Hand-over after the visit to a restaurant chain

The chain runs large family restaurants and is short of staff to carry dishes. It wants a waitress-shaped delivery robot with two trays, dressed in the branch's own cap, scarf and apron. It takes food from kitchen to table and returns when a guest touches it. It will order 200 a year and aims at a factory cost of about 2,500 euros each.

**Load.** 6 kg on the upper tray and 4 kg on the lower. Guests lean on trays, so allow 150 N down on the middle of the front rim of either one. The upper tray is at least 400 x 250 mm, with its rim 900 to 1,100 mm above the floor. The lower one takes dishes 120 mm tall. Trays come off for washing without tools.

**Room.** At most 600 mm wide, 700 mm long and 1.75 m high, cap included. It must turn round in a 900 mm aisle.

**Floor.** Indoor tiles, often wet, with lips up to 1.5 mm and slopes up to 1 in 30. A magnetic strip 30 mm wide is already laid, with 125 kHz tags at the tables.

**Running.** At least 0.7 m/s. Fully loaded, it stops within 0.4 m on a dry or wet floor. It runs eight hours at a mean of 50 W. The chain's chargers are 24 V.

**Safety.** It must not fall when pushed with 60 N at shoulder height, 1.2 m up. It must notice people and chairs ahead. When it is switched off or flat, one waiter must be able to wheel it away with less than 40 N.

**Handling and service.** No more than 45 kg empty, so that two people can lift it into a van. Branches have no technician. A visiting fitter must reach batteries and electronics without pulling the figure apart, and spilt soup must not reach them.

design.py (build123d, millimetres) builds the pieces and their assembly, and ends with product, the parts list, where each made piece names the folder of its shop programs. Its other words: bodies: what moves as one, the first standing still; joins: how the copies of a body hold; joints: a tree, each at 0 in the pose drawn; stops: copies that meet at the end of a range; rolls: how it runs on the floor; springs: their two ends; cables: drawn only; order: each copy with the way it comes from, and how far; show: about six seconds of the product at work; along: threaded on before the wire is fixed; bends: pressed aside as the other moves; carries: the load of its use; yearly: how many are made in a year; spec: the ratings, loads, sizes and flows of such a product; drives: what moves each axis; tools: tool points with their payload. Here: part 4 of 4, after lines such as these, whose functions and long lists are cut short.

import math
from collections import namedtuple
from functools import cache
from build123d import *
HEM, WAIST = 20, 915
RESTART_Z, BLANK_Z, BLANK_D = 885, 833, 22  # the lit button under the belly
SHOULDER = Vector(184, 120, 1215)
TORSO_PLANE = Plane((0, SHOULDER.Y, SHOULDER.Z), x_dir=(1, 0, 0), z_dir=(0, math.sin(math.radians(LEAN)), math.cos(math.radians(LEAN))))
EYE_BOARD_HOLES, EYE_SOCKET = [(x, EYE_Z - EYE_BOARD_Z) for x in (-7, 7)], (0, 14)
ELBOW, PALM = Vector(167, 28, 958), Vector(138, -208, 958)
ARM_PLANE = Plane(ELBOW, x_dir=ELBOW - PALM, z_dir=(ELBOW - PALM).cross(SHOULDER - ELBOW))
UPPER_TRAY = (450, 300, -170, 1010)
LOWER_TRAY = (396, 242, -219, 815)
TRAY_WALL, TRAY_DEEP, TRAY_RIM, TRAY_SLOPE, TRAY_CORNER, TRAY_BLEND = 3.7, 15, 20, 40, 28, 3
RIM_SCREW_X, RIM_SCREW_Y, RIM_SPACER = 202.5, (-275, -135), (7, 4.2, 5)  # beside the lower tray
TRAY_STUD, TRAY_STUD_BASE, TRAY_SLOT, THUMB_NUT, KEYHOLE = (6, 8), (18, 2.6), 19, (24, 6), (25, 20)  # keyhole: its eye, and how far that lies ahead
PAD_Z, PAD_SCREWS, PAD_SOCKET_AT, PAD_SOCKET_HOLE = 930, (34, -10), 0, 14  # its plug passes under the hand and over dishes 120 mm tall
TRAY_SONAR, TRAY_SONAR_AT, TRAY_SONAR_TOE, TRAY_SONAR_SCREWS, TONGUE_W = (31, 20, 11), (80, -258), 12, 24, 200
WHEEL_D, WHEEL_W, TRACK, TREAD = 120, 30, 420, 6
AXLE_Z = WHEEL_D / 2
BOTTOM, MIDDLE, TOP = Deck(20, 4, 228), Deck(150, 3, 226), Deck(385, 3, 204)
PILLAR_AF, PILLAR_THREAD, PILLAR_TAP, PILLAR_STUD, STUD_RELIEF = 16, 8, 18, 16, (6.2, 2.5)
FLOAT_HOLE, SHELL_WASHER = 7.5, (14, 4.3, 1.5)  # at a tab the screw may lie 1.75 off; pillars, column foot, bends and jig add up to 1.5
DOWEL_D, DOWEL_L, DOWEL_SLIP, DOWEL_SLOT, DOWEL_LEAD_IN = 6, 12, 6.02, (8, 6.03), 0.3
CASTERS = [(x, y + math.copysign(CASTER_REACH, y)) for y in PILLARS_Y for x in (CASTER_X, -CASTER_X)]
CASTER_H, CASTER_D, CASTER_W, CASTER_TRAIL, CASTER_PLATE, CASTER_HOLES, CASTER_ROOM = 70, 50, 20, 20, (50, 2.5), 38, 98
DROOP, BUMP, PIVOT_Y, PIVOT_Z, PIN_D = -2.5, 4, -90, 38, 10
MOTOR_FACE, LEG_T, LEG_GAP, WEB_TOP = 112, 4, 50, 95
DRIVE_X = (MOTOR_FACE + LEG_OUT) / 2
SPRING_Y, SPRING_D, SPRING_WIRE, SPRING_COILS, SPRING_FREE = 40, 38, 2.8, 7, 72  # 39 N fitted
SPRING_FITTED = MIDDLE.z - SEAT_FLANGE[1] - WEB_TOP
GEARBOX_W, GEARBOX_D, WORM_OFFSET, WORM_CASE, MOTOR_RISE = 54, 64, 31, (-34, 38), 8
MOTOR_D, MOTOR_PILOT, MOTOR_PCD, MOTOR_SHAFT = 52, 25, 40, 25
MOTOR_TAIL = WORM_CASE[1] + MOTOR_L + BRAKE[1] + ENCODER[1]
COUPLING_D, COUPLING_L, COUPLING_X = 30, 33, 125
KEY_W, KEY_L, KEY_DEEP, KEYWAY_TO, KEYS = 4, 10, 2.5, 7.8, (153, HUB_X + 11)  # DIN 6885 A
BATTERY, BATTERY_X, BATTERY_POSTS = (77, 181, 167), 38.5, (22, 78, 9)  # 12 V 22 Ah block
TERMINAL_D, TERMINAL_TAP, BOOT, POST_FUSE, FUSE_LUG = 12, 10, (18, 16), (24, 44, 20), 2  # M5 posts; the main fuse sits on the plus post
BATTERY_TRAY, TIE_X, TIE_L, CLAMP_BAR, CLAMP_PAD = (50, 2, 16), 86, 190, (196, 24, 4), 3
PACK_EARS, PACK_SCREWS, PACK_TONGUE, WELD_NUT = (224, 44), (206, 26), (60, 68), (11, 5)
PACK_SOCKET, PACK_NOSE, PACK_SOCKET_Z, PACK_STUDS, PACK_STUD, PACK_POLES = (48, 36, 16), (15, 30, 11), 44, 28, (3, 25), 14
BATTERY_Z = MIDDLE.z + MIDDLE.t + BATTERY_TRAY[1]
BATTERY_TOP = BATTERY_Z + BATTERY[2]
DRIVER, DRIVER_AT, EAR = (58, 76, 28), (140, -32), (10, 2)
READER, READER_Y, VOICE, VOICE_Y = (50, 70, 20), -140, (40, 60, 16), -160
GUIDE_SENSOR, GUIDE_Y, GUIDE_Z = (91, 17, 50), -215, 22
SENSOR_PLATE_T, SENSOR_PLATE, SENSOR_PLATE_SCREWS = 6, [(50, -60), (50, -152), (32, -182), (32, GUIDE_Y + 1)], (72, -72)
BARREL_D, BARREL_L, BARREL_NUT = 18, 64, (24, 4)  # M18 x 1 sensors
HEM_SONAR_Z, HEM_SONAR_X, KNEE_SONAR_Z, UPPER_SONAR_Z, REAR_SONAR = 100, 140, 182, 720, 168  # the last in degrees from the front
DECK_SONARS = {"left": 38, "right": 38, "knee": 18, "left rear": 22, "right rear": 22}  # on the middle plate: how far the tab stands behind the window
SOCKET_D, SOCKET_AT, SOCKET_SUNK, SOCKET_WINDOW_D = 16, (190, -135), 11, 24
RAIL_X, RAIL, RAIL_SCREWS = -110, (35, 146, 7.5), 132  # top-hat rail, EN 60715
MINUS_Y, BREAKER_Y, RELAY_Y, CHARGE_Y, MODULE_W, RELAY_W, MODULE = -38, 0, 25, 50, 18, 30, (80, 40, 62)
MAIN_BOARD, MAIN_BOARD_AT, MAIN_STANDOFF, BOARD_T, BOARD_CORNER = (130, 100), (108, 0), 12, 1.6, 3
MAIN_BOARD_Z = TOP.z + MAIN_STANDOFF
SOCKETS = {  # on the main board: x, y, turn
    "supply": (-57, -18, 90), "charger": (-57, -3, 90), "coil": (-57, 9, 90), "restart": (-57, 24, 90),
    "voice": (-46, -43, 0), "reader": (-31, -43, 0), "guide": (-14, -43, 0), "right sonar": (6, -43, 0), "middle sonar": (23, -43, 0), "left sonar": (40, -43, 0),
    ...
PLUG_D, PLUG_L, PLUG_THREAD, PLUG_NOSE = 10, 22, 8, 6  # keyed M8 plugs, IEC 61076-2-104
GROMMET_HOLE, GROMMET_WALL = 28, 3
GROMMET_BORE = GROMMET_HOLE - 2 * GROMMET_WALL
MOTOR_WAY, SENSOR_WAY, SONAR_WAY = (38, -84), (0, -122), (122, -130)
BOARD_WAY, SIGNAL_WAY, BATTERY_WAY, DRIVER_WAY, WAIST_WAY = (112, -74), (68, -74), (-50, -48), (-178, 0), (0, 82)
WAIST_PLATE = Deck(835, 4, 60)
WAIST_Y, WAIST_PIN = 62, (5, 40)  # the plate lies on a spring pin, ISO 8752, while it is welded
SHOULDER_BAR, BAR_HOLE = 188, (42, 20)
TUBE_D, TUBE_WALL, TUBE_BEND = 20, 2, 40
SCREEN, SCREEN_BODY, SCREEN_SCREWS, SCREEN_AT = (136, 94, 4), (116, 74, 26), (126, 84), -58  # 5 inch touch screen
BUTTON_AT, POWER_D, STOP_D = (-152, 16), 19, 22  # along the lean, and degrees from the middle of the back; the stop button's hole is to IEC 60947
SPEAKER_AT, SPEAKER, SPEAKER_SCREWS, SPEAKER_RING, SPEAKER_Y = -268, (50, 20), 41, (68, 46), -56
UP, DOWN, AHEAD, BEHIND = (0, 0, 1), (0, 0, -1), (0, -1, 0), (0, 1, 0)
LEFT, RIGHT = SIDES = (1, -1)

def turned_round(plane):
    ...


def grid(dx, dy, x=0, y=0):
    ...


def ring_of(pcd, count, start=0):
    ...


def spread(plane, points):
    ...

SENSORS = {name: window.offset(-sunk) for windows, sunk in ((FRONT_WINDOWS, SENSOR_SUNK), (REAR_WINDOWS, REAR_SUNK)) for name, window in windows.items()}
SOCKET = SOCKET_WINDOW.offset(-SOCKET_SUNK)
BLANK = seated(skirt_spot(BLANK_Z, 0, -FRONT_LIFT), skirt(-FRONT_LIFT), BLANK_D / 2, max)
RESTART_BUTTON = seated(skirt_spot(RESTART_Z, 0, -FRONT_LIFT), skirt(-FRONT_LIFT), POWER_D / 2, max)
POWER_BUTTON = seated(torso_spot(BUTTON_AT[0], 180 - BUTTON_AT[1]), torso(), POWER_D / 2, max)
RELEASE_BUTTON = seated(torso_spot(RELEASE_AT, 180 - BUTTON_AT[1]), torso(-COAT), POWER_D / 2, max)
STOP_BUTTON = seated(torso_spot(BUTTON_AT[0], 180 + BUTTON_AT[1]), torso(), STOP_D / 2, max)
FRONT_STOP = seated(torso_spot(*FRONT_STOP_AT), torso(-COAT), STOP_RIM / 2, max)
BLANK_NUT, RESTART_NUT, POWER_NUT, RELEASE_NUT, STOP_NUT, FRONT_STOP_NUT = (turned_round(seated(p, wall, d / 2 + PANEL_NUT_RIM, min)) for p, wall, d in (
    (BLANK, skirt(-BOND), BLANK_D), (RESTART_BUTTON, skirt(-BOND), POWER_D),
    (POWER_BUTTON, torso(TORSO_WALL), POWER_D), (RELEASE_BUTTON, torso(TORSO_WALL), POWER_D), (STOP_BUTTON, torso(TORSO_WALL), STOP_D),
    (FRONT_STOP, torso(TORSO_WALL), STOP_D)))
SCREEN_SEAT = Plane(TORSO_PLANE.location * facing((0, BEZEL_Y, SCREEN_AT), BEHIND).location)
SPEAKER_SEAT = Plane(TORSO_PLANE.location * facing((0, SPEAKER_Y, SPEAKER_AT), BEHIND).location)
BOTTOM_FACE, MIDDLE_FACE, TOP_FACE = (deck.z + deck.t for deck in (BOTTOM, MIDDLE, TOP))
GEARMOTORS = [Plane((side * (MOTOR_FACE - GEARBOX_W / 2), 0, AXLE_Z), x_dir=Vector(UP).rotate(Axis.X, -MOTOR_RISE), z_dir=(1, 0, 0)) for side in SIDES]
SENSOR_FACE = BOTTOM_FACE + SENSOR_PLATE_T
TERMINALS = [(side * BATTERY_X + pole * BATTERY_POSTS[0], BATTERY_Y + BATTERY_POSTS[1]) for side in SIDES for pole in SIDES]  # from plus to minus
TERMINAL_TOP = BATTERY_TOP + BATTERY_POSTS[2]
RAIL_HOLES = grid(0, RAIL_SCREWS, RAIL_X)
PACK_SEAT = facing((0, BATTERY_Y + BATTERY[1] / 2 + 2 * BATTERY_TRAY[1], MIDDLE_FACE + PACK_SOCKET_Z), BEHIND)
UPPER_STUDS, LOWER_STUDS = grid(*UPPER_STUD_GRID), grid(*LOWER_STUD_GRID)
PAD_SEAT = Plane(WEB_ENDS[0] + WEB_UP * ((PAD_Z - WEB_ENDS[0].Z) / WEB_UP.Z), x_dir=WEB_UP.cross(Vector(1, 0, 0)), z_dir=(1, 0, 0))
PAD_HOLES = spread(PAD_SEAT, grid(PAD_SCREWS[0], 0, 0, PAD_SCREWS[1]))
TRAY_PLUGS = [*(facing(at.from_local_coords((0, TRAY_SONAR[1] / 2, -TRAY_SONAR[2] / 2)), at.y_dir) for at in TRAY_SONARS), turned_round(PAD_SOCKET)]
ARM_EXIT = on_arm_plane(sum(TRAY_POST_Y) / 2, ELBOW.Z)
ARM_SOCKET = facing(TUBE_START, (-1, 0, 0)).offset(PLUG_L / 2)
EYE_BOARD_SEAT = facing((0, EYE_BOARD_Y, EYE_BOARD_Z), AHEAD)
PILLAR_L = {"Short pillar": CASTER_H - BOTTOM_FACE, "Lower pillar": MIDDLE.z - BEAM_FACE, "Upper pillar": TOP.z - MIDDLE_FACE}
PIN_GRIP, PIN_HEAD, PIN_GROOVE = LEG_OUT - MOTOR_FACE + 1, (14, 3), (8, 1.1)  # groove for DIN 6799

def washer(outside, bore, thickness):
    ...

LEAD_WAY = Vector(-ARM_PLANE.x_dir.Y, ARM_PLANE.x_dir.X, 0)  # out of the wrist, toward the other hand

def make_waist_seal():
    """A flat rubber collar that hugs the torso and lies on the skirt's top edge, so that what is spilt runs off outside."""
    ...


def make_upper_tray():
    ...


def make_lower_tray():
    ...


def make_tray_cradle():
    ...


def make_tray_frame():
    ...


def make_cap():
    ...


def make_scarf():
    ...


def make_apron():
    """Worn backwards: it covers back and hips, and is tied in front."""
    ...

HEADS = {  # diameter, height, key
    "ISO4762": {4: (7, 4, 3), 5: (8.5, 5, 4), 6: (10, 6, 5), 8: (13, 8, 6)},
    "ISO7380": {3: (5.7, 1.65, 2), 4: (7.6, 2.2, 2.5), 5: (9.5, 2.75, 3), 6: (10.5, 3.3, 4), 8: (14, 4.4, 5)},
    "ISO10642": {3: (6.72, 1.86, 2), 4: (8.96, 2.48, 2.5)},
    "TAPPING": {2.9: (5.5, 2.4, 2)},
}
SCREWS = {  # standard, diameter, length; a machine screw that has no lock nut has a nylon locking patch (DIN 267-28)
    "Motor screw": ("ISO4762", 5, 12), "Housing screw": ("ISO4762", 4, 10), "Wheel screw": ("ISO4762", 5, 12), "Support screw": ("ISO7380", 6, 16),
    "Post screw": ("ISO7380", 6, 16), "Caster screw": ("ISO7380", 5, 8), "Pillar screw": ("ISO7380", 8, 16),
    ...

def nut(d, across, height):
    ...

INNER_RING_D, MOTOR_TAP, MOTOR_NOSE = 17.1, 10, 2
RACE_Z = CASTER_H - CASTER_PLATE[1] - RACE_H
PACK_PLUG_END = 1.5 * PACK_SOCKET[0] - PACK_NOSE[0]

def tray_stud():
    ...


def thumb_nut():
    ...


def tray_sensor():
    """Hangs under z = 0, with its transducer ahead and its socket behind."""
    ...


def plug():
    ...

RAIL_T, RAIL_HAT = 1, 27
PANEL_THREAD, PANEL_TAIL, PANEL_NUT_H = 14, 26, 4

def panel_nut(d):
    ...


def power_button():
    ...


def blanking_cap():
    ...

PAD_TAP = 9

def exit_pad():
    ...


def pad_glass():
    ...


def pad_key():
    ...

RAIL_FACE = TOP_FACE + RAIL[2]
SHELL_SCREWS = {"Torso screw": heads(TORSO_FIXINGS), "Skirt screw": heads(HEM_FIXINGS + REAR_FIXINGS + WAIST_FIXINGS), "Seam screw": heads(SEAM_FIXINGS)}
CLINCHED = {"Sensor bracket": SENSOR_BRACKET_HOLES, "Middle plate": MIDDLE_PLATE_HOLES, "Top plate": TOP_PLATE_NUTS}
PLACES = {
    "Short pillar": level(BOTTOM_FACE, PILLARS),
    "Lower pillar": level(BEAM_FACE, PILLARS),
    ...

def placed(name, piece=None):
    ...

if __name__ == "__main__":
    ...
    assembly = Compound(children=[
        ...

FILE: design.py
        RESTART_BUTTON.location * power_button(),  # Restart button-1
        RESTART_NUT.location * panel_nut(POWER_D),  # Restart button nut-1
        BLANK.location * blanking_cap(),  # Blanking cap-1
        BLANK_NUT.location * panel_nut(BLANK_D),  # Blanking cap nut-1
        Location((0, 0, WAIST)) * make_waist_seal(),  # Waist seal-1
        Location() * make_tray_frame(),  # Tray frame-1
        Location((0, *UPPER_TRAY[2:])) * make_upper_tray(),  # Upper tray-1
        Location((0, *LOWER_TRAY[2:])) * make_lower_tray(),  # Lower tray-1
        Location() * make_tray_cradle(),  # Tray cradle-1
        *placed("Tray frame screw"),  # Tray frame screw
        *placed("Cradle screw"),  # Cradle screw
        *placed("Cradle spacer", washer(*RIM_SPACER)),  # Cradle spacer
        *placed("Cradle nut", nut(4, 7, 5)),  # Cradle nut
        *placed("Tray stud", tray_stud()),  # Tray stud
        *placed("Thumb nut", thumb_nut()),  # Thumb nut
        PAD_SEAT.location * exit_pad(),  # Exit pad-1
        PAD_SEAT.location * pad_glass(),  # Exit pad glass-1
        PAD_SEAT.location * pad_key(),  # Exit pad key-1
        *placed("Pad screw"),  # Pad screw
        *placed("Tray sensor", tray_sensor()),  # Tray sensor
        *placed("Tray sensor screw"),  # Tray sensor screw
        *placed("Tray plug", plug()),  # Tray plug
        Location() * make_cap(),  # Cap-1
        Location() * make_scarf(),  # Scarf-1
        Location() * make_apron(),  # Apron-1
    ])


# ================================================================ cables
BEND = 4  # radius of a cable's bends, in diameters
RED, BLACK, GREY = "red rubber", "black rubber", "grey rubber"
POWER_WIRE, THIN_WIRE, SIGNAL_WIRE, MOTOR_LEAD = 3, 3, 4, 5  # a single core of 1.5 mm2; up to four light cores; up to six; motor and encoder cores


def lead(d, finish, *corners, starts_on="frame"):
    """Straight runs with round bends; a corner may give its own radius as a fourth number."""
    points = [Vector(*tuple(c)[:3]) for c in corners]
    ways = [(b - a).normalized() for a, b in zip(points, points[1:])]
    through = [(points[0], ways[0])]
    for corner, point, before, after in zip(corners[1:], points[1:], ways, ways[1:]):
        radius, half = (*corner, BEND * d)[3], math.radians(before.get_angle(after)) / 2
        middle = point + (after - before).normalized() * radius * (1 / math.cos(half) - 1)
        through += [(point - before * radius * math.tan(half), before), (middle, (before + after).normalized()), (point + after * radius * math.tan(half), after)]
    through.append((points[-1], ways[-1]))
    return {"d": d, "finish": finish, "through": [[starts_on if k == 0 else "frame", [round(v, 2) for v in p], [round(v, 3) for v in w]] for k, (p, w) in enumerate(through)]}


def rise(x, y, start, end):
    return (x, y, start), (x, y, end)


def lane(way, k, count, start, end):
    """One of so many cables that pass a grommet side by side."""
    dx, dy = ring_of(GROMMET_BORE - 9, count)[k]
    return rise(way[0] + dx, way[1] + dy, start, end)


def battery_post(k, up):
    return rise(*TERMINALS[k], TERMINAL_TOP + HEADS["ISO4762"][5][1], up)


def terminal(y, side, up):
    """On a rail module: side is 1 toward the robot's middle."""
    return rise(RAIL_X + side * 31, y, RAIL_FACE + MODULE[1], up)


def board_socket(name, up, along=0, height=0):
    x, y, _ = SOCKETS[name]
    return rise(MAIN_BOARD_AT[0] + x, MAIN_BOARD_AT[1] + y + along, MAIN_BOARD_Z + BOARD_T + height, up)


def driver_plug(side, dx, dy, up):
    return rise(side * DRIVER_AT[0] + dx, DRIVER_AT[1] + dy, MIDDLE_FACE + DRIVER[2], up)


def tail(plane, length, run):
    """From the terminals at the back of a unit, straight on."""
    return plane.offset(-length).origin, plane.offset(-length - run).origin


def back(points):
    return points[::-1]


def loom(name, k, up):
    """From a socket of the main board, up the column through the saddles and the waist plate."""
    return *board_socket(name, 432 + 5 * k), *lane(WAIST_WAY, k, LOOM, 440 + 5 * k, up)


def to_board(name, way, k, start):
    height = 440 + 5 * k + 25 * (way == SIGNAL_WAY)
    return *lane(way, k, LANES[way], start, height), *back(board_socket(name, height))


def pack_pole(side, end, run):
    """From the back of the pack's socket or plug, straight on; side is 1 for the upper pole."""
    return [PACK_SEAT.from_local_coords((end + math.copysign(along, end), side * PACK_POLES / 2, PACK_SOCKET[2] / 2)) for along in (0, run)]


def above(points, z):
    return *points, (points[-1].X, points[-1].Y, z)


def from_hem(side, name, k, up):
    """From an outer sensor at the hem, up through the middle plate."""
    return *tail(SENSORS[name], BARREL_L, 18), *rise(side * SONAR_WAY[0], SONAR_WAY[1], 130, up), *to_board(f"{name} sonar", SIGNAL_WAY, k, up + 22)


def from_rear(side, name, j, k, up):
    """From a rear sensor forward, under the middle plate and between the gearboxes."""
    return *tail(SENSORS[name], BARREL_L, 50), (side * 6, 60, 126), *lane(SENSOR_WAY, j, LANES[SENSOR_WAY], 126, up), *to_board(f"{name} sonar", SIGNAL_WAY, k, up + 40)


def from_motor(side, across, slack, up):
    """From the tail of a motor, in a slack loop, up through the middle plate."""
    start, bight = (GEARMOTORS[SIDES.index(side)].from_local_coords((WORM_OFFSET, MOTOR_TAIL + run, side * across)) for run in (0, slack))
    x = side * (MOTOR_WAY[0] - across)
    return start, bight, (x, bight.Y, bight.Z), *rise(x, MOTOR_WAY[1], bight.Z, up)


def through_arm(k):
    """One of the three leads from the arm's socket, down the tube and out of the wrist."""
    a, b = ring_of(4, 3, 90)[k]
    start = ARM_SOCKET.offset(-PLUG_L).origin + (0, a, b)
    return start, (*(SHOULDER + (b, a, b)), TUBE_BEND), (*(ELBOW + (b, a, -a)), TUBE_BEND), (*(ARM_EXIT + (b, 2 - b, -a)), 9), ARM_EXIT + (0, 2 - b, -a) + LEAD_WAY * 56


HEADER_H, LOOM = 10, 8  # the height of the main board's supply header; the leads that climb the column
LANES = {BOARD_WAY: 5, SENSOR_WAY: 5, SIGNAL_WAY: 8}
SHOULDER_ENTRY = (BAR_HOLE[0], SHOULDER.Y)
FUSE_OUTLET = (TERMINALS[0][0], TERMINALS[0][1] - POST_FUSE[1] + POST_FUSE[0], BATTERY_TOP + POST_FUSE[2])
CABLES = [
    # 24 V on the pack: link, fuse and socket
    lead(POWER_WIRE, BLACK, *battery_post(1, 354), *back(battery_post(2, 354))),
    lead(POWER_WIRE, RED, *rise(*FUSE_OUTLET, 358), *back(above(pack_pole(-1, -PACK_SOCKET[0] / 2, 36), 358))),
    lead(POWER_WIRE, BLACK, *battery_post(3, 354), *back(above(pack_pole(1, -PACK_SOCKET[0] / 2, 20), 354))),
    # 24 V: the pack's plug, on leads that let it swing aside; breaker, relay, drivers
    lead(POWER_WIRE, RED, *above(pack_pole(-1, PACK_PLUG_END, 30), 366), *lane(BATTERY_WAY, 1, 2, 366, 482), *back(terminal(BREAKER_Y - 4, -1, 482))),
    lead(POWER_WIRE, BLACK, *above(pack_pole(1, PACK_PLUG_END, 16), 368), *lane(BATTERY_WAY, 0, 2, 368, 465), *back(terminal(MINUS_Y, 1, 465))),
    lead(POWER_WIRE, RED, *terminal(BREAKER_Y - 4, 1, 460), *back(terminal(RELAY_Y - 3, 1, 460))),
    lead(POWER_WIRE, RED, *terminal(RELAY_Y - 5, -1, 462), *lane(DRIVER_WAY, 0, 6, 462, 300), *back(driver_plug(RIGHT, -20, 28, 240))),
    lead(POWER_WIRE, BLACK, *terminal(MINUS_Y - 5, -1, 468), *lane(DRIVER_WAY, 5, 6, 468, 300), *back(driver_plug(RIGHT, -12, 28, 240))),
    lead(POWER_WIRE, RED, *terminal(RELAY_Y + 5, -1, 470), *lane(DRIVER_WAY, 1, 6, 470, 362), (-120, 36, 362), *back(driver_plug(LEFT, 20, 28, 362))),
    lead(POWER_WIRE, BLACK, *terminal(MINUS_Y, -1, 476), *lane(DRIVER_WAY, 2, 6, 476, 355), (-120, 30, 355), *back(driver_plug(LEFT, 12, 28, 355))),
    # 24 V: the frame's bond to minus, logic, relay coil, charging and its inhibit line
    lead(POWER_WIRE, BLACK, *terminal(MINUS_Y - 4, 1, 474), *back(rise(*RAIL_HOLES[0], TOP_FACE + RAIL_T + 2, 474))),
    lead(POWER_WIRE, RED, *terminal(BREAKER_Y + 4, 1, 476), *back(board_socket("supply", 476, -2.5, HEADER_H))),
    lead(POWER_WIRE, BLACK, *terminal(MINUS_Y + 4, 1, 470), *back(board_socket("supply", 470, 2.5, HEADER_H))),
    lead(SIGNAL_WIRE, GREY, *terminal(RELAY_Y + 7, 1, 462), *back(board_socket("coil", 462))),
    lead(POWER_WIRE, RED, *terminal(BREAKER_Y + 4, -1, 484), *back(terminal(CHARGE_Y, -1, 484))),
    lead(POWER_WIRE, RED, *terminal(CHARGE_Y, 1, 496), *lane(DRIVER_WAY, 3, 6, 496, 340), (-122, 70, 276), *back(tail(spread(SOCKET, [(-3, 0)])[0], PANEL_TAIL, 28))),
    lead(POWER_WIRE, BLACK, *terminal(MINUS_Y + 5, -1, 490), *rise(*DRIVER_WAY, 490, 332), (-122, 64, 254), *back(tail(spread(SOCKET, [(0, -4)])[0], PANEL_TAIL, 32))),
    lead(THIN_WIRE, GREY, *board_socket("charger", 502), *lane(DRIVER_WAY, 4, 6, 502, 324), (-130, 64, 250), *back(tail(spread(SOCKET, [(3, 0)])[0], PANEL_TAIL, 26))),
    # motors with their encoders, and brakes
    *[lead(MOTOR_LEAD, BLACK, *from_motor(side, 5, 36, 225), *back(driver_plug(side, -side * 16, -28, 225)), starts_on=f"{hand} drive") for side, hand in zip(SIDES, ("left", "right"))],
    lead(THIN_WIRE, BLACK, *from_motor(LEFT, -5, 24, 260), *to_board("left brake", BOARD_WAY, 2, 310), starts_on="left drive"),
    lead(THIN_WIRE, BLACK, *from_motor(RIGHT, -5, 24, 270), *to_board("right brake", BOARD_WAY, 3, 322), starts_on="right drive"),
    # signals in the base
    lead(SIGNAL_WIRE, GREY, *driver_plug(LEFT, 0, -28, 260), *to_board("left driver", BOARD_WAY, 0, 330)),
    lead(SIGNAL_WIRE, GREY, *driver_plug(RIGHT, 0, -28, 352), (-95, 4, 352), (90, 4, 352), *to_board("right driver", BOARD_WAY, 1, 352)),
    lead(SIGNAL_WIRE, GREY, *rise(38, GUIDE_Y - GUIDE_SENSOR[1] / 2, GUIDE_Z + GUIDE_SENSOR[2], 96), *lane(SENSOR_WAY, 0, LANES[SENSOR_WAY], 96, 286), *to_board("guide", SIGNAL_WAY, 1, 326)),
    lead(SIGNAL_WIRE, GREY, *lane(SENSOR_WAY, 3, LANES[SENSOR_WAY], SENSOR_FACE + READER[2], 322), *to_board("reader", SIGNAL_WAY, 5, 362)),
    lead(SIGNAL_WIRE, GREY, *tail(SENSORS["middle"], BARREL_L, 24), *lane(SENSOR_WAY, 4, LANES[SENSOR_WAY], 112, 294), *to_board("middle sonar", SIGNAL_WAY, 0, 334)),
    lead(SIGNAL_WIRE, GREY, *tail(SENSORS["knee"], BARREL_L, 24), (30, -150, 290), *to_board("knee sonar", SIGNAL_WAY, 6, 345)),
    lead(SIGNAL_WIRE, GREY, *from_hem(LEFT, "left", 7, 290)),
    lead(SIGNAL_WIRE, GREY, *from_hem(RIGHT, "right", 4, 346)),
    lead(SIGNAL_WIRE, GREY, *from_rear(LEFT, "left rear", 1, 2, 300)),
    lead(SIGNAL_WIRE, GREY, *from_rear(RIGHT, "right rear", 2, 3, 310)),
    lead(SIGNAL_WIRE, GREY, *rise(18, VOICE_Y, TOP_FACE + VOICE[2], 440), *back(board_socket("voice", 440))),
    # up the column
    lead(SIGNAL_WIRE, GREY, *board_socket("upper sonar", 480), *rise(24, WAIST_WAY[1], 480, UPPER_SONAR_Z), *back(tail(SENSORS["upper"], BARREL_L, 30))),

    lead(SIGNAL_WIRE, GREY, *rise(-18, VOICE_Y, TOP_FACE + VOICE[2], 484), *lane(WAIST_WAY, 5, LOOM, 484, 950), *back(tail(turned_round(SPEAKER_SEAT), SPEAKER[1], 20))),
    lead(SIGNAL_WIRE, GREY, *loom("restart", 6, 862), *back(tail(RESTART_BUTTON, PANEL_TAIL, 22))),
    lead(SIGNAL_WIRE, GREY, *loom("stop", 3, 960), (-36, 96, 1030), *back(tail(STOP_BUTTON, PANEL_TAIL, 26))),
    lead(THIN_WIRE, GREY, *tail(FRONT_STOP, PANEL_TAIL, 20), *back(tail(spread(STOP_BUTTON, [(6, 0)])[0], PANEL_TAIL, 14))),  # puts the two stop buttons in series
    lead(SIGNAL_WIRE, GREY, *loom("button", 1, 960), (36, 96, 1030), *back(tail(POWER_BUTTON, PANEL_TAIL, 26))),
    lead(SIGNAL_WIRE, GREY, *loom("release", 7, 925), (44, 84, 975), *back(tail(RELEASE_BUTTON, PANEL_TAIL, 26))),
    lead(SIGNAL_WIRE, GREY, *loom("screen", 2, 1060), (-34, 96, 1130), *back(tail(spread(SCREEN_SEAT, [(34, 0)])[0], SCREEN_BODY[2], 26))),
    lead(SIGNAL_WIRE, GREY, *loom("eyes", 4, 1080), (-14, 92, 1130), (-14, 94, 1244), (-14, 140, 1268), (-14, 140, 1412), *back(tail(spread(EYE_BOARD_SEAT, [EYE_SOCKET])[0], 0, 28))),
    # The trays' lead is drawn out of the shoulder bar and plugged to the left arm before that is bolted on.
    lead(SIGNAL_WIRE, GREY, *loom("tray", 0, 1090), *rise(*SHOULDER_ENTRY, 1170, SHOULDER.Z), ARM_SOCKET.offset(PLUG_L).origin),
    # The arm's own leads go through the bare tube in a braided sleeve, and get their plugs on the bench; sensors and pad unplug under the tray.
    *[lead(THIN_WIRE, BLACK, *through_arm(k), *back(tail(turned_round(place), PLUG_L, run))) for k, place, run in zip((1, 0, 2), TRAY_PLUGS, (20, 30, 70))],
]


# ================================================================ product
WHITE, BLUE, POWDER, ZINC = "#f0ecdc paint", "#3f63a8 paint", "dark grey paint", "zinc steel"
STEEL, BAR_STEEL, SHEET_ALUMINIUM, ALUMINIUM = "mild steel S235", "free-cutting steel 11SMnPb30", "aluminium 5052-H32", "aluminium 6061-T6"
MADE = {
    (STEEL, POWDER): ["Bottom plate", "Left motor bracket", "Right motor bracket", "Spring eye", "Battery tray", "Battery bar", "Column", "Waist plate", "Shoulder bar",
                      "Chest post", "Back post", "Cover post", "Tray post"],
    ("structural steel S355", POWDER): ["Caster beam", "Column foot", "Shoulder plate", "Arm flange", "Neck bracket", "Left arm tube", "Right arm tube"],
    (SHEET_ALUMINIUM, WHITE): ["Tray frame", "Tray cradle"],
    (STEEL, ZINC): ["End washer"],
    (BAR_STEEL, ZINC): ["Short pillar", "Lower pillar", "Upper pillar"],
    (BAR_STEEL, "blackened steel"): ["Guide post"],
    ("steel C45", "steel"): ["Axle"],
    ("steel C45", "blackened steel"): ["Pivot pin"],
    ("spring steel", "blackened steel"): ["Spring"],
    ("phosphor bronze", "bronze"): ["Pivot bush"],
    (SHEET_ALUMINIUM, "aluminium"): ["Middle plate", "Top plate", "Sensor bracket", "Drip cover"],
    (ALUMINIUM, "aluminium"): ["Pivot support", "Bearing housing", "Wheel hub", "Anti-tip foot"],
    ("acetal (POM)", "white plastic"): ["Spring seat"],
    ("rubber NR", "black rubber"): ["Tyre", "Buffer", "Bump rubber", "Battery pad"],
    ("rubber NBR", "#3f63a8 rubber"): ["Waist seal"],
    ("ABS", WHITE): ["Skirt front", "Face shell", "Head back", "Left arm outer", "Left arm inner", "Right arm outer", "Right arm inner", "Upper tray", "Lower tray", "Left trim", "Right trim"],
    ("ABS", BLUE): ["Skirt left", "Skirt right", "Torso front", "Torso back", "Left shoulder", "Right shoulder"],
    ("PETG", BLUE): ["Screen bezel"],
    ("ABS", "#d8cfa8 plastic"): ["Chest sign"],
    ("ABS", "black plastic"): ["Skirt rib", "Torso rib", "Arm former", "Head frame", "Neck post", "Head post", "Speaker ring", "Sensor plate"],
    ("acrylic", "black plastic"): ["Visor"],
    ("PETG", "translucent #2a2cf0 plastic"): ["Eyes"],
    ("FR4", "green plastic"): ["Main board", "Eye board"],
}


def thread(male, d, pitch, start, end, x=0, y=0):
    return {"male": male, "d": d, "pitch": pitch, "from": [x, y, start], "to": [x, y, end]}


def bought(name, grams, material, finish, *threads):
    return {"bought": name, "grams": grams, "material": material, "finish": finish, **({"threads": list(threads)} if threads else {})}


def panel_pair(piece, name, d, grams, finish):
    return {piece: bought(name, grams, "plastic", finish, thread(True, d, 1, 0, -PANEL_THREAD)),
            f"{piece} nut": bought(f"ring nut M{d} x 1", 3, "brass", "chrome", thread(False, d, 1, 0, PANEL_NUT_H))}


GEARMOTOR = "DC worm gear motor 52 mm, 24 V 45 W, 20:1, 150 rpm, with Hall encoder and spring-applied brake 0.06 N m"
CASTER = "swivel castor 50 mm, crowned polyurethane tread, plate 50 x 50, 40 kg"
EXIT_PAD = "lit touch exit pad, 24 V 0.5 W"
BOUGHT = {
    **{name: {"bought": f"{standard} {'' if standard == 'TAPPING' else 'M'}{d}x{length}"} for name, (standard, d, length) in SCREWS.items()},
    **{name: {"bought": f"ISO2338 {DOWEL_D}x{DOWEL_L}"} for name in ("Support dowel", "Shoulder dowel")},
    "Insert": {"bought": f"INSERT M4x{SENSOR_PLATE_T}"},
    "Tie rod": {"bought": f"ROD M6x{TIE_L}"},
    "Tray nut": {"bought": "ISO4032 M6"},
    "Bar nut": {"bought": "ISO7040 M6"},
    "Weld nut": bought("hexagon weld nut DIN 929, M6", 3, "steel", POWDER, thread(False, 6, 1, 0, WELD_NUT[1])),
    "Pack stud": {"bought": f"STUD M{PACK_STUD[0]}x{PACK_STUD[1]}"},
    "Pack socket nut": {"bought": "ISO10511 M3"},
    "Pack socket": bought("shrouded two-pole battery socket, 24 V 30 A", 35, "plastic", "red plastic"),
    "Pack plug": bought("keyed two-pole battery plug, 24 V 30 A", 30, "plastic", "red plastic"),
    "Fuse cap": bought("insulating rubber cap for a 10 mm screw well", 1, "rubber", "red rubber"),
    "Waist pin": bought(f"slotted spring pin ISO 8752, {WAIST_PIN[0]} x {WAIST_PIN[1]}", 4, "spring steel", POWDER),
    "Shell washer": bought(f"penny washer M4, {SHELL_WASHER[0]} x {SHELL_WASHER[2]}, captive on its screw", 1.6, "steel", WHITE),
    "Cradle nut": {"bought": "ISO10511 M4"},
    "Cradle spacer": bought(f"round spacer for M4, {RIM_SPACER[0]} x {RIM_SPACER[2]}", 1, "stainless steel", "steel"),
    "Tray stud": bought(f"bonding stud M{TRAY_STUD[0]} x {TRAY_STUD[1]}, base {TRAY_STUD_BASE[0]}", 7, "stainless steel", "steel",
                        thread(True, TRAY_STUD[0], 1, TRAY_STUD_BASE[1], TRAY_STUD_BASE[1] + TRAY_STUD[1])),
    "Thumb nut": bought(f"flat knurled thumb nut M{TRAY_STUD[0]}, {THUMB_NUT[0]} x {THUMB_NUT[1]}", 7, "aluminium", "aluminium", thread(False, TRAY_STUD[0], 1, 0, THUMB_NUT[1])),
    "Pivot clip": {"bought": f"DIN6799 {PIN_GROOVE[0]}"},
    "Bearing inner ring": {"bought": "BEARING 6001"},
    "Bearing outer ring": {"bought": "BEARING 6001"},
    "Circlip": {**bought("circlip DIN 472, 28 x 1.2", 2, "spring steel", "blackened steel"), "flexible": True},
    "Key": bought(f"parallel key DIN 6885 A, 4 x 4 x {KEY_L}", 1.2, "steel", "steel"),
    "Coupling": bought(f"Oldham coupling, clamp hubs with 12 mm keyed bores, {COUPLING_D} x {COUPLING_L}, 13 N m", 40, "aluminium", "aluminium"),
    "Gearmotor": bought(GEARMOTOR, 1550, "steel", "black paint",
                        *(thread(False, 5, 0.8, side * GEARBOX_W / 2, side * (GEARBOX_W / 2 - MOTOR_TAP), *p) for side in SIDES for p in ring_of(MOTOR_PCD, 4, 45))),
    "Gearmotor shaft": bought(GEARMOTOR, 70, "steel", "steel"),
    "Caster plate": bought(CASTER, 75, "steel", ZINC),
    "Caster fork": bought(CASTER, 70, "steel", ZINC),
    "Caster wheel": bought(CASTER, 45, "polyurethane", "grey rubber"),
    "Battery": bought("sealed lead-acid battery 12 V 22 Ah, 181 x 77 x 167", 6300, "plastic", "black plastic",
                      *(thread(False, 5, 0.8, TERMINAL_TOP - BATTERY_Z, TERMINAL_TOP - BATTERY_Z - TERMINAL_TAP, side * BATTERY_POSTS[0], BATTERY_POSTS[1]) for side in SIDES)),
    "Terminal boot": bought(f"insulating rubber boot for a {TERMINAL_D} mm post", 3, "rubber", "black rubber"),
    "Motor driver": bought("DC servo driver 24 V 7 A, with encoder input", 150, "aluminium", "black paint"),
    "Card reader": bought("RFID card reader 125 kHz, 5 V 0.3 W, serial", 60, "plastic", "black plastic"),
    "Voice module": bought("voice module with amplifier, 5 V 2 W, serial", 30, "plastic", "black plastic"),
    "Guide sensor": bought("magnetic guide sensor, 8 points, 24 V 1 W, RS-485", 130, "plastic", "black plastic"),
    "Tray sensor": bought("miniature ultrasonic sensor, 24 V 0.5 W, NPN, M8 socket", 15, "plastic", "black plastic", *(thread(False, 3, 0.5, 0, -TRAY_SONAR[2], *p) for p in grid(TRAY_SONAR_SCREWS, 0)),
                          {"male": False, "d": PLUG_THREAD, "pitch": 1, "from": [0, TRAY_SONAR[1] / 2, -TRAY_SONAR[2] / 2], "to": [0, TRAY_SONAR[1] / 2 - PLUG_NOSE - 1, -TRAY_SONAR[2] / 2]}),
    **{name: bought(f"keyed M8 plug, {poles} poles", 5, "plastic", "black plastic", thread(True, PLUG_THREAD, 1, 0, -PLUG_NOSE)) for name, poles in (("Tray plug", 4), ("Arm plug", 6))},
    "Arm socket": bought("keyed M8 cable socket, 6 poles", 5, "plastic", "black plastic", thread(False, PLUG_THREAD, 1, 0, -PLUG_NOSE - 1)),
    "Ultrasonic sensor": bought("ultrasonic sensor M18, 24 V 0.6 W, NPN, with a sync line", 55, "plastic", "black plastic", thread(True, BARREL_D, 1, 0, -BARREL_L)),
    "Sensor nut": bought("sensor nut M18 x 1", 2, "plastic", "black plastic", thread(False, BARREL_D, 1, 0, BARREL_NUT[1])),
    "Rail": bought(f"top-hat rail 35 x 7.5, {RAIL[1]} long", 42, "steel", ZINC),
    "Minus block": bought("rail distribution block 32 A", 45, "plastic", "blue plastic"),
    "Fuse": bought("insulated fuse holder for an M5 post, with 15 A blade fuse", 25, "plastic", "red plastic"),
    "Charge fuse": bought("rail fuse holder with 6 A fuse, 10 x 38", 60, "plastic", "white plastic"),
    "Breaker": bought("DC circuit breaker 13 A, one pole", 110, "plastic", "white plastic"),
    "Relay": bought("rail power relay 25 A, coil 24 V 1 W", 130, "plastic", "grey plastic"),
    "Clinch nut": {"bought": "CLINCH M4"},
    "Standoff": {"bought": f"STANDOFF M3x{MAIN_STANDOFF}"},
    **{name: bought(f"rubber grommet, {GROMMET_HOLE} hole, {GROMMET_BORE} bore, for {deck.t} mm sheet", 3, "rubber", "black rubber") for name, deck in (("Grommet", MIDDLE), ("Waist grommet", WAIST_PLATE))},
    "Tube bush": bought(f"rubber end bush for tube of {TUBE_D - 2 * TUBE_WALL} bore", 2, "rubber", "black rubber"),
    "Small grommet": bought(f"rubber grommet, {BAR_HOLE[1]} hole, {BAR_HOLE[1] - 2 * GROMMET_WALL} bore", 1, "rubber", "black rubber"),
    "Saddle": bought("self-adhesive wire saddle, 22 bore", 2, "nylon", "white plastic"),
    "Screen": bought("5 inch serial touch screen in a case, 5 V 1.5 W", 210, "plastic", "black plastic"),
    "Speaker": bought("loudspeaker 50 mm, 8 ohm 3 W", 55, "steel", "black paint"),
    "Exit pad": bought(EXIT_PAD, 70, "plastic", "#f0ecdc plastic", thread(False, PLUG_THREAD, 1, 0, PLUG_NOSE + 1, 0, PAD_SOCKET_AT),
                       *(thread(False, 3, 0.5, 0, PAD_TAP, *tuple(PAD_SEAT.to_local_coords(p.origin))[:2]) for p in PAD_HOLES)),
    "Exit pad glass": bought(EXIT_PAD, 5, "plastic", "black plastic"),
    "Exit pad key": bought(EXIT_PAD, 1, "plastic", "#4a40e0 plastic"),
    **panel_pair("Power button", "lit latching push button 19 mm, 24 V 3 A", POWER_D, 22, "chrome"),
    **panel_pair("Restart button", "lit momentary push button 19 mm, 24 V 3 A, with a plug-on lead", POWER_D, 22, "chrome"),
    **panel_pair("Release button", "momentary push button 19 mm, two closing contacts, 24 V 3 A", POWER_D, 22, "chrome"),
    **panel_pair("Blanking cap", "blanking cap for a 22 mm panel hole", BLANK_D, 5, "black plastic"),
    **panel_pair("Stop button", "emergency stop button 22 mm, latching, one opening contact, 24 V 3 A", STOP_D, 35, "red plastic"),
    **panel_pair("Charge socket", "charging socket GX16, three recessed female poles, 7 A", SOCKET_D, 10, "chrome"),
    "Cap": bought("waitress's cloth cap", 45, "fabric", "#6a2028 fabric"),
    "Scarf": bought("neck scarf", 30, "fabric", "#d8a888 fabric"),
    "Apron": bought("waist apron", 130, "fabric", "#6a2028 fabric"),
}
PIECES = {**{name: {"folder": name.lower().replace(" ", "_").replace("-", "_"), "material": material, "finish": finish} for (material, finish), names in MADE.items() for name in names}, **BOUGHT}
for name in ("Skirt screw", "Seam screw", "Cradle screw"):
    PIECES[name]["finish"] = WHITE
for name, length in PILLAR_L.items():
    foot = thread(False, PILLAR_THREAD, 1.25, 0, PILLAR_STUD) if name == "Short pillar" else thread(True, PILLAR_THREAD, 1.25, -STUD_RELIEF[1], -PILLAR_STUD)
    PIECES[name]["threads"] = [foot, thread(False, PILLAR_THREAD, 1.25, length, length - PILLAR_STUD)]


def every(*names):
    return [f"{name}-{k + 1}" for name in names for k in range(len(PLACES.get(name, [None])))]


def of_side(k, *names):
    """The left (0) or right (1) half of the copies."""
    return [copy for name in names for copy in (lambda copies: copies[k * len(copies) // 2:(k + 1) * len(copies) // 2])(every(name))]


def put(copies, way=UP, travel=60, **more):
    return {"put": [copies] if isinstance(copies, str) else copies, "from": [round(v, 4) for v in way], "travel": travel, **more}


def led(copy, *path):
    return {"put": [copy], "path": [[round(v, 2) for v in move] for move in path]}


def first(*copies):
    return {"put": list(copies)}


def group(name, *steps):
    return {"group": name, "steps": list(steps)}


def along_axes(name, numbers=None, travel=40, out=1):
    """Each copy comes in along its own axis."""
    return [put(f"{name}-{k}", PLACES[name][k - 1].z_dir * out, travel) for k in numbers or range(1, len(PLACES[name]) + 1)]


def nuts_of(sheet):
    """The numbers of the clinch nuts in a sheet."""
    return [k + 1 for k, name in enumerate(name for name, holes in CLINCHED.items() for _ in holes) if name == sheet]


HANDS = [(0, LEFT, "left", "Left"), (1, RIGHT, "right", "Right")]


def drive_steps(k, side, hand, Hand):
    n, outside, inside = k + 1, (side, 0, 0), (-side, 0, 0)
    inner, outer = ([f"Bearing inner ring-{2 * k + j}", f"Bearing outer ring-{2 * k + j}"] for j in (1, 2))
    return [
        group(f"{hand} support", first(f"Pivot support-{n}"), *along_axes("Pivot bush", (2 * k + 1, 2 * k + 2)), put(of_side(k, "Support dowel"), DOWN)),
        put(f"@{hand} support"), put(of_side(k, "Support screw"), DOWN),
        group(f"{hand} axle", first(f"Axle-{n}"), put(inner, inside), put(outer, outside)),
        group(f"{hand} bearing unit", first(f"Bearing housing-{n}"), put(f"@{hand} axle", inside, 80), put(f"Circlip-{n}", inside), put(of_side(k, "Key"))),
        group(f"{hand} wheel", first(f"Wheel hub-{n}"), put(f"Tyre-{n}", outside)),  # the tyre is moulded on, not pushed on
        group(f"{hand} drive", first(f"{Hand} motor bracket-1"), put([f"Gearmotor-{n}", f"Gearmotor shaft-{n}"], inside), put(of_side(k, "Motor screw"), outside, 80), put(f"Coupling-{n}", outside),
              put(f"@{hand} bearing unit", outside), put(of_side(k, "Housing screw"), outside), put(f"@{hand} wheel", outside), put(f"End washer-{n}", outside), put(f"Wheel screw-{n}", outside),
              put(f"Spring eye-{n}"), put(of_side(k, "Spring eye screw"))),
        put(f"@{hand} drive", UP, 160), put(f"Pivot pin-{n}", outside, 120), put(f"Pivot clip-{n}", AHEAD, 14),
        group(f"{hand} spring seat", first(f"Spring seat-{n}"), put(f"Bump rubber-{n}", DOWN)), put(f"Spring-{n}", UP, 70), put(f"@{hand} spring seat"),
    ]


def arm_steps(k, side, hand, Hand):
    normal = Vector(side * ARM_PLANE.z_dir.X, ARM_PLANE.z_dir.Y, ARM_PLANE.z_dir.Z)
    return [
        group(f"{hand} arm tube", first(f"{Hand} arm tube-1"), put(f"Arm flange-{k + 1}", (-side, 0, 0)), put(of_side(k, "Tray post")), put(f"Cover post-{k + 1}", BEHIND)),
        group(f"{hand} arm", first(f"@{hand} arm tube"), put(f"Arm former-{k + 1}", -PLACES["Arm former"][k].y_dir), led(f"{Hand} arm inner-1", -normal * 38, (0, 0, -300)), put(f"{Hand} arm outer-1", normal),
              *[put(copy, (-1, 0, 0)) for copy in every("Tube bush", "Arm socket", "Arm plug") if side == LEFT]),
        put(of_side(k, "Shoulder dowel"), (side, 0, 0)), put(f"@{hand} arm", (side, 0, 0), 100), put(of_side(k, "Shoulder screw"), (side, 0, 0), 130),
    ]


def panel_steps(name, place, n=1):
    return [put(f"{name}-{n}", place.z_dir), put(f"{name} nut-{n}", -place.z_dir, 40)]


def sensor_steps(*names):
    return [step for n, (name, place) in enumerate(SENSORS.items(), 1) if name in names
            for step in (put(f"Ultrasonic sensor-{n}", place.z_dir, 90), put(f"Sensor nut-{n}", place.z_dir), put(f"Sensor nut-{n + len(SENSORS)}", -place.z_dir, 50))]


def washered(*names, travel=40):
    """A shell's screws come with their washers on."""
    screws = [(name, copy, place) for name in SHELL_SCREWS for copy, place in zip(every(name), PLACES[name])]
    return [step for n, (name, copy, place) in enumerate(screws, 1) if name in names
            for step in (group(f"washered screw {n}", first(copy), put(f"Shell washer-{n}", -place.z_dir, 20)), put(f"@washered screw {n}", place.z_dir, travel))]


TRAY_STUDS = {"Upper": every("Tray stud")[:len(UPPER_STUDS)], "Lower": every("Tray stud")[len(UPPER_STUDS):]}
FORWARD, BACKWARD = -TORSO_PLANE.y_dir, TORSO_PLANE.y_dir
ON_RAIL = every("Minus block", "Breaker", "Relay", "Charge fuse")
ORDER = [
    first("Bottom plate-1"),
    group("sensor mount", first("Sensor bracket-1"), *along_axes("Clinch nut", nuts_of("Sensor bracket"))),
    group("sensor deck", first("Sensor plate-1"), put(every("Insert")), put("@sensor mount"), put("Card reader-1"), *along_axes("Deck screw", range(1, 5)),
          put("Guide sensor-1", AHEAD), put(every("Guide sensor screw"), AHEAD), *sensor_steps("middle")),
    put("@sensor deck"), put(every("Sensor plate screw")),
    put(every("Guide post")), put(of_side(0, "Post screw"), DOWN), put(every("Buffer"), UP, 90), put(every("Short pillar")), put(every("Pillar screw"), DOWN),
    *[step for k in (0, 1) for step in (
        group(f"caster beam {k + 1}", first(f"Caster beam-{k + 1}"), *[put([f"Caster {part}-{2 * k + j}" for part in ("plate", "fork", "wheel")], DOWN) for j in (1, 2)], put(of_side(k, "Caster screw"), DOWN),
              put(of_side(k, "Anti-tip foot"), DOWN, 80), put(of_side(k, "Anti-tip screw"))),
        put(f"@caster beam {k + 1}", UP, 160))],
    put(every("Lower pillar")),
    *[step for hand in HANDS for step in drive_steps(*hand)],
    group("middle deck", first("Middle plate-1"), *along_axes("Clinch nut", nuts_of("Middle plate")), *along_axes("Grommet", range(1, 6)),
          *sensor_steps(*DECK_SONARS), *panel_steps("Charge socket", SOCKET)),
    put("@middle deck", UP, 80), put(of_side(1, "Post screw")), put(every("Upper pillar")),
    put(every("Motor driver"), UP, 240), *along_axes("Deck screw", range(5, 9)),
    group("top deck", first("Top plate-1"), *along_axes("Clinch nut", nuts_of("Top plate"), 12), put(every("Standoff"), DOWN), *along_axes("Grommet", range(6, 10)),
          put("Voice module-1"), put("Rail-1"), *along_axes("Deck screw", range(9, 13)), *[put(copy) for copy in ON_RAIL], put("Main board-1"), put(every("Board screw"))),
    put("@top deck"),
    group("weldment", first("Column foot-1"), put("Column-1"), put("Waist pin-1", (1, 0, 0)), put("Waist plate-1", UP, 450), put("Shoulder bar-1"), *along_axes("Shoulder plate"), put("Chest post-1", AHEAD), put("Back post-1", BEHIND), put("Neck bracket-1")),
    put("@weldment", UP, 100), put(every("Column screw")), put("Waist grommet-1", UP, 25), put("Small grommet-1", DOWN, 20),
    put(every("Saddle"), AHEAD, 30), *sensor_steps("upper"),
    put("Drip cover-1", UP, 120), *along_axes("Deck screw", range(13, 17)),
    group("clamp bar", first("Battery bar-1"), put("Battery pad-1", DOWN)),
    group("battery pack", first("Battery tray-1"), put(every("Weld nut")), put(every("Pack stud"), AHEAD, 40), put(every("Tie rod")), put(every("Tray nut"), UP, 200),
          put("Pack socket-1", BEHIND), put(every("Pack socket nut"), BEHIND), *along_axes("Battery", travel=240), put("@clamp bar"), put(every("Bar nut")),
          put("Fuse-1"), put(every("Terminal screw")), put(every("Terminal boot")), put("Fuse cap-1")),
    put("@battery pack", BEHIND, 300), *along_axes("Deck screw", range(17, 21)), put("Pack plug-1", PACK_SEAT.x_dir, 30),
    *[step for hand in HANDS for step in arm_steps(*hand)],
    group("head frame", first("Head frame-1"), put("Neck post-1", BEHIND), put("Head post-1", BEHIND)),
    group("face", first("Face shell-1"), put("Visor-1", BEHIND, 100), put("Eyes-1", BEHIND, 100), put("@head frame", BEHIND), put("Eye board-1", BEHIND, 180), put(every("Eye screw"), BEHIND, 180)),
    put("@face", UP, 160), put(every("Neck screw"), BEHIND), put("Head back-1", BEHIND, 130), *along_axes("Panel screw", (9, 10)),
    group("chest", first("Torso front-1"), put("Speaker ring-1", BACKWARD, 100), put("Speaker-1", BACKWARD, 100), *along_axes("Panel screw", range(5, 9)),
          put("Torso rib-1", (-1, 0, 0), 40), put("Torso rib-2", (1, 0, 0), 40), *panel_steps("Stop button", FRONT_STOP, 2)),
    led("@chest", FORWARD * 140, (0, 0, 700)), put("Chest screw-1", AHEAD),
    group("back", first("Torso back-1"), put("Screen bezel-1", BACKWARD), put("Screen-1", BACKWARD), *along_axes("Panel screw", range(1, 5)),
          *panel_steps("Power button", POWER_BUTTON), *panel_steps("Release button", RELEASE_BUTTON), *panel_steps("Stop button", STOP_BUTTON)),
    put("@back", BACKWARD, 180), put("Back screw-1", BEHIND), *washered("Torso screw", travel=15),
    put("Chest sign-1", AHEAD), *[step for _, side, _, Hand in HANDS for step in (led(f"{Hand} trim-1", (4 * side, 0, 0), (0, -200, 0)), put(f"{Hand} shoulder-1", (0.3 * side, 0.3, 0.9), 120))],
    put(every("Cover screw"), BEHIND),
    group("left panel", first("Skirt left-1"), put("Skirt rib-1", (-1, 0, 0))),
    group("front panel", first("Skirt front-1"), *panel_steps("Restart button", RESTART_BUTTON), *panel_steps("Blanking cap", BLANK)),
    put("@left panel", (0.9, 0.45, 0), 330), put("Skirt right-1", (-1, 0, 0), 300), put("@front panel", AHEAD, 300),
    *washered("Skirt screw", "Seam screw"),
    {"put": ["Waist seal-1"], "in_place": "opened"},  # slit at the back, laid round the waist, and its ends glued together
    group("tray frame", first("Tray frame-1"), put(every("Exit pad", "Exit pad glass", "Exit pad key"), (1, 0, 0)), put(every("Pad screw"), (-1, 0, 0)),
          put(every("Tray sensor"), DOWN), put(every("Tray sensor screw"))),
    put("@tray frame", UP, 220), put(every("Tray frame screw")), *[led(copy, place.z_dir * 12, (0, 0, -200)) for copy, place in zip(every("Tray plug"), TRAY_PLUGS)],
    put(every("Cradle screw"), UP, 25), put(every("Cradle spacer"), DOWN, 25), led("Tray cradle-1", (0, 0, -20), (0, -260, 0)), put(every("Cradle nut"), DOWN),
    *[group(f"{name.lower()} tray", first(f"{name} tray-1"), put(studs, DOWN)) for name, studs in TRAY_STUDS.items()],
    led("@upper tray", (0, -KEYHOLE[1], 0), (0, 0, 20), (0, -320, 0)), put("@lower tray", AHEAD, 260), put(every("Thumb nut"), DOWN, 30),
    *[{"put": [f"{name}-1"], "in_place": "tied"} for name in ("Apron", "Scarf", "Cap")],
]

JOINS = [
    # MIG fillet welds
    *[[a, b, "weld"] for a, b in (("Column-1", "Column foot-1"), ("Waist plate-1", "Column-1"), ("Shoulder bar-1", "Column-1"), ("Chest post-1", "Column-1"), ("Back post-1", "Shoulder bar-1"),
                                  ("Neck bracket-1", "Shoulder bar-1"), ("Shoulder plate-1", "Shoulder bar-1"), ("Shoulder plate-2", "Shoulder bar-1"))],
    *[[copy, f"{Hand} arm tube-1", "weld"] for k, _, _, Hand in HANDS for copy in of_side(k, "Arm flange", "Tray post", "Cover post")],
    *[[copy, "Battery tray-1", how] for name, how in (("Weld nut", "weld"), ("Pack stud", "press")) for copy in every(name)],
    ["Waist pin-1", "Column-1", "press"],
    ["Fuse cap-1", "Fuse-1", "press"],
    ["Pack plug-1", "Pack socket-1", "press"],  # gripped by its sprung contacts
    *[[f"Bump rubber-{n}", f"Spring seat-{n}", "press"] for n in (1, 2)],
    *[[f"Clinch nut-{n}", f"{sheet}-1", "press"] for sheet in CLINCHED for n in nuts_of(sheet)],
    *[[copy, "Top plate-1", "press"] for copy in every("Standoff")],
    *[[copy, "Sensor plate-1", "press"] for copy in every("Insert")],  # pressed in hot
    ["Tube bush-1", "Left arm tube-1", "press"],
    ["Arm socket-1", "Tube bush-1", "press"],
    *[[copy, f"{seat}-{k + 1}", "press"] for name, seat in (("Support dowel", "Pivot support"), ("Shoulder dowel", "Shoulder plate")) for k in (0, 1) for copy in of_side(k, name)],
    *[[copy, f"Battery-{n}", "press"] for copy, n in zip(every("Terminal boot"), (1, 2, 2))],
    *[[copy, f"Pivot support-{k + 1}", "press"] for k in (0, 1) for copy in of_side(k, "Pivot bush")],
    *[[copy, f"Axle-{k + 1}", "press"] for k in (0, 1) for copy in of_side(k, "Bearing inner ring")],
    *[[f"Coupling-{n}", f"{shaft}-{n}", "clamp"] for n in (1, 2) for shaft in ("Gearmotor shaft", "Axle")],
    *[[f"Tyre-{n}", f"Wheel hub-{n}", "overmould"] for n in (1, 2)],
    *[[copy, "Rail-1", "snap"] for copy in ON_RAIL],
    # methacrylate adhesive
    *[[a, b, "glue"] for a, b in (("Skirt rib-1", "Skirt left-1"), ("Visor-1", "Face shell-1"), ("Eyes-1", "Visor-1"), ("Face shell-1", "Head frame-1"),
                                  ("Neck post-1", "Head frame-1"), ("Head post-1", "Head frame-1"), ("Screen bezel-1", "Torso back-1"))],
    *[[copy, "Torso front-1", "glue"] for copy in every("Torso rib", "Speaker ring", "Left trim", "Right trim")],
    *[[f"Arm former-{k + 1}", f"{Hand} arm {part}-1", "glue"] for k, _, _, Hand in HANDS for part in ("tube", "inner", "outer")],
    *[[f"{Hand} arm outer-1", f"{Hand} arm inner-1", "glue"] for *_, Hand in HANDS],
    *[[copy, f"{name} tray-1", "glue"] for name, studs in TRAY_STUDS.items() for copy in studs],
    ["Waist seal-1", "Torso front-1", "glue"],  # contact adhesive
    # self-adhesive backing; the sign peels off for the screw under it
    *[[copy, "Column-1", "glue"] for copy in every("Saddle")],
    ["Battery pad-1", "Battery bar-1", "glue"],
    ["Chest sign-1", "Torso front-1", "glue"],
    ["Cap-1", "Head back-1", "glue"],  # hook-and-loop tape
]
CASTER_NAMES = [f"{end} {hand}" for end in ("front", "rear") for hand in ("left", "right")]

product = {
    "name": "Waitress delivery robot",
    "yearly": 200,
    "pieces": PIECES,
    "bodies": {  # a pivot pin is free to turn in its bracket as well as in its bushes
        "frame": ["Bottom plate-1"],
        **{f"{hand} drive": [f"{Hand} motor bracket-1", *of_side(k, "Spring eye", "Spring eye screw", "Gearmotor", "Motor screw", "Bearing housing", "Housing screw", "Bearing outer ring", "Circlip",
                                                                 "Pivot pin", "Pivot clip")] for k, _, hand, Hand in HANDS},
        **{f"{hand} wheel": of_side(k, "Axle", "Gearmotor shaft", "Coupling", "Key", "Bearing inner ring", "Wheel hub", "Tyre", "End washer", "Wheel screw") for k, _, hand, _ in HANDS},
        **{f"{name} {part}": [f"Caster {part}-{k + 1}"] for k, name in enumerate(CASTER_NAMES) for part in ("fork", "wheel")},
    },
    "joins": JOINS,
    # The swings are drawn on a level floor; their negative part lets a wheel follow a hollow.
    "joints": [
        *[{"name": f"{hand} swing", "type": "hinge", "on": "frame", "moves": f"{hand} drive", "at": [side * DRIVE_X, PIVOT_Y, PIVOT_Z], "axis": [1, 0, 0], "range": [DROOP, BUMP]} for _, side, hand, _ in HANDS],
        *[{"name": f"{hand} wheel", "type": "hinge", "on": f"{hand} drive", "moves": f"{hand} wheel", "at": [side * TRACK / 2, 0, AXLE_Z], "axis": [1, 0, 0]} for _, side, hand, _ in HANDS],
        *[{"name": f"{name} swivel", "type": "hinge", "on": "frame", "moves": f"{name} fork", "at": [x, y, RACE_Z], "axis": [0, 0, 1]} for name, (x, y) in zip(CASTER_NAMES, CASTERS)],
        *[{"name": f"{name} caster", "type": "hinge", "on": f"{name} fork", "moves": f"{name} wheel", "at": [x, y + CASTER_TRAIL, CASTER_D / 2], "axis": [1, 0, 0]} for name, (x, y) in zip(CASTER_NAMES, CASTERS)],
    ],
    "stops": [{"joint": f"{hand} swing", "at": at, "between": [f"{Hand} motor bracket-1", f"{stop}-{k + 1}"]} for k, _, hand, Hand in HANDS for at, stop in ((DROOP, "Buffer"), (BUMP, "Spring seat"))],
    "springs": [{"copy": f"Spring-{k + 1}", "from": [f"{hand} drive", [side * DRIVE_X, SPRING_Y, WEB_TOP]], "to": ["frame", [side * DRIVE_X, SPRING_Y, WEB_TOP + SPRING_FITTED]]} for k, side, hand, _ in HANDS],
    "bends": [[f"Bump rubber-{k + 1}", f"{Hand} motor bracket-1"] for k, _, _, Hand in HANDS],
    "rolls": {"along": [0, -1, 0], "wheels": [["left wheel", "Tyre-1"], ["right wheel", "Tyre-2"], *[[f"{name} caster", f"Caster wheel-{k + 1}"] for k, name in enumerate(CASTER_NAMES)]]},
    # 45 W at 3000 rpm through 20:1 at 70%: 33 N a wheel, of which rolling and 0.3 m/s2 ask 18 N with full trays. The controller keeps to 0.8 m/s, and down slopes, between two tags, to 0.5.
    # Each driver's own current limit is set to 1.4 N m, 23 N a wheel: less than a wet tyre grips (27 N), and with both wheels less than lifts the casters against a blocked tray (53 N).
    # So a blocked robot stalls, and the controller halts it. A brake holds 35 N at its tyre, which grips to 37 N dry and 20 N wet: the loaded robot stops in 0.25 m, on a wet floor in 0.35.
    "drives": [{"joint": f"{hand} wheel", "by": of_side(k, "Gearmotor", "Gearmotor shaft"), "rated": 2, "peak": 5, "speed": 900, "brake": True} for k, _, hand, _ in HANDS],
    "tools": [{"on": f"{name} tray-1", "at": [0, tray[2], tray[3] - TRAY_DEEP], "payload_kg": kg} for name, tray, kg in (("Upper", UPPER_TRAY, 6), ("Lower", LOWER_TRAY, 4))],
    "carries": [{"on": ["Upper tray-1"], "newtons": 60}, {"on": ["Lower tray-1"], "newtons": 40}],
    # Rails: 24 V (29.4 V on charge) from two 12 V 22 Ah blocks in series, through a 15 A fuse on the plus post, the pack's plug and a 13 A breaker; 13 A at the most, on 1.5 mm2 cores.
    #   Motor rail, 24 V 12 A peak, behind the relay: left and right driver (7 A each); a six-core lead takes each motor (2.6 A rated, 6 A peak) and its Hall encoder to its driver.
    #   Logic rail, 24 V 0.9 A, from the breaker to the main board, switched by the power button: guide sensor (RS-485), eye board, relay coil, two brakes (3 W each, on leads
    #   of their own), and, on opto-coupled inputs, nine ultrasonic sensors (the rear pair shares one), exit pad and restart button.
    #   5 V 1 A from the main board's converter (42 V in): screen, card reader, voice module (which drives the loudspeaker). 3.3 V 0.1 A: the controller.
    # Sockets of the main board (SOCKETS) differ in series or poles unless they are wired alike. The opening contacts of the two stop buttons, in series, feed the relay's coil and both brakes,
    # so either button cuts the drivers and lets the brakes close while the logic stays on. The exit pad and the button under the belly halt the robot from the front; that button restarts it.
    # While the release button is held, its two contacts put the brakes across the supply, ahead of power button, stop buttons and controller; a diode keeps that from the relay's coil.
    # The worms run back, so the robot is wheeled away with 27 N: switched off, stopped, on charge, or with a battery too flat to drive (down to 18 V).
    # The charging socket has a 6 A fuse of its own; the charger's plug ties its third pole to minus, which drops relay and brakes without the controller.
    "cables": CABLES,
    # For service each side panel of the skirt comes off by five screws, and carries no lead: the right one bares breaker and charging fuse, the left one the main board.
    # With both off, the battery pack is unplugged, freed by four screws and drawn out backward; its posts and fuse are worked on the bench.
    # The head's back comes off by two screws, and the torso's back by three once side panels and shoulders are off.
    "order": ORDER,
    "show": [
        {"light": True, "seconds": 0.5},
        {"move": {"roll": 700}, "seconds": 2.5},
        {"move": {f"{name} swivel": 180 for name in CASTER_NAMES}, "seconds": 1},
        {"move": {"roll": 0}, "seconds": 2},
    ],
    "spec": {"grams": 45000, "volts": 24, "watts": 50, "run_hours": 8,
             "loads": [{"on": f"{name} tray-1", "newtons": 150, "way": DOWN, "at": [0, tray[2] - tray[1] / 2 + TRAY_RIM / 2, tray[3]]}
                       for name, tray in (("Upper", UPPER_TRAY), ("Lower", LOWER_TRAY))]},  # a guest's hand on a front rim
}
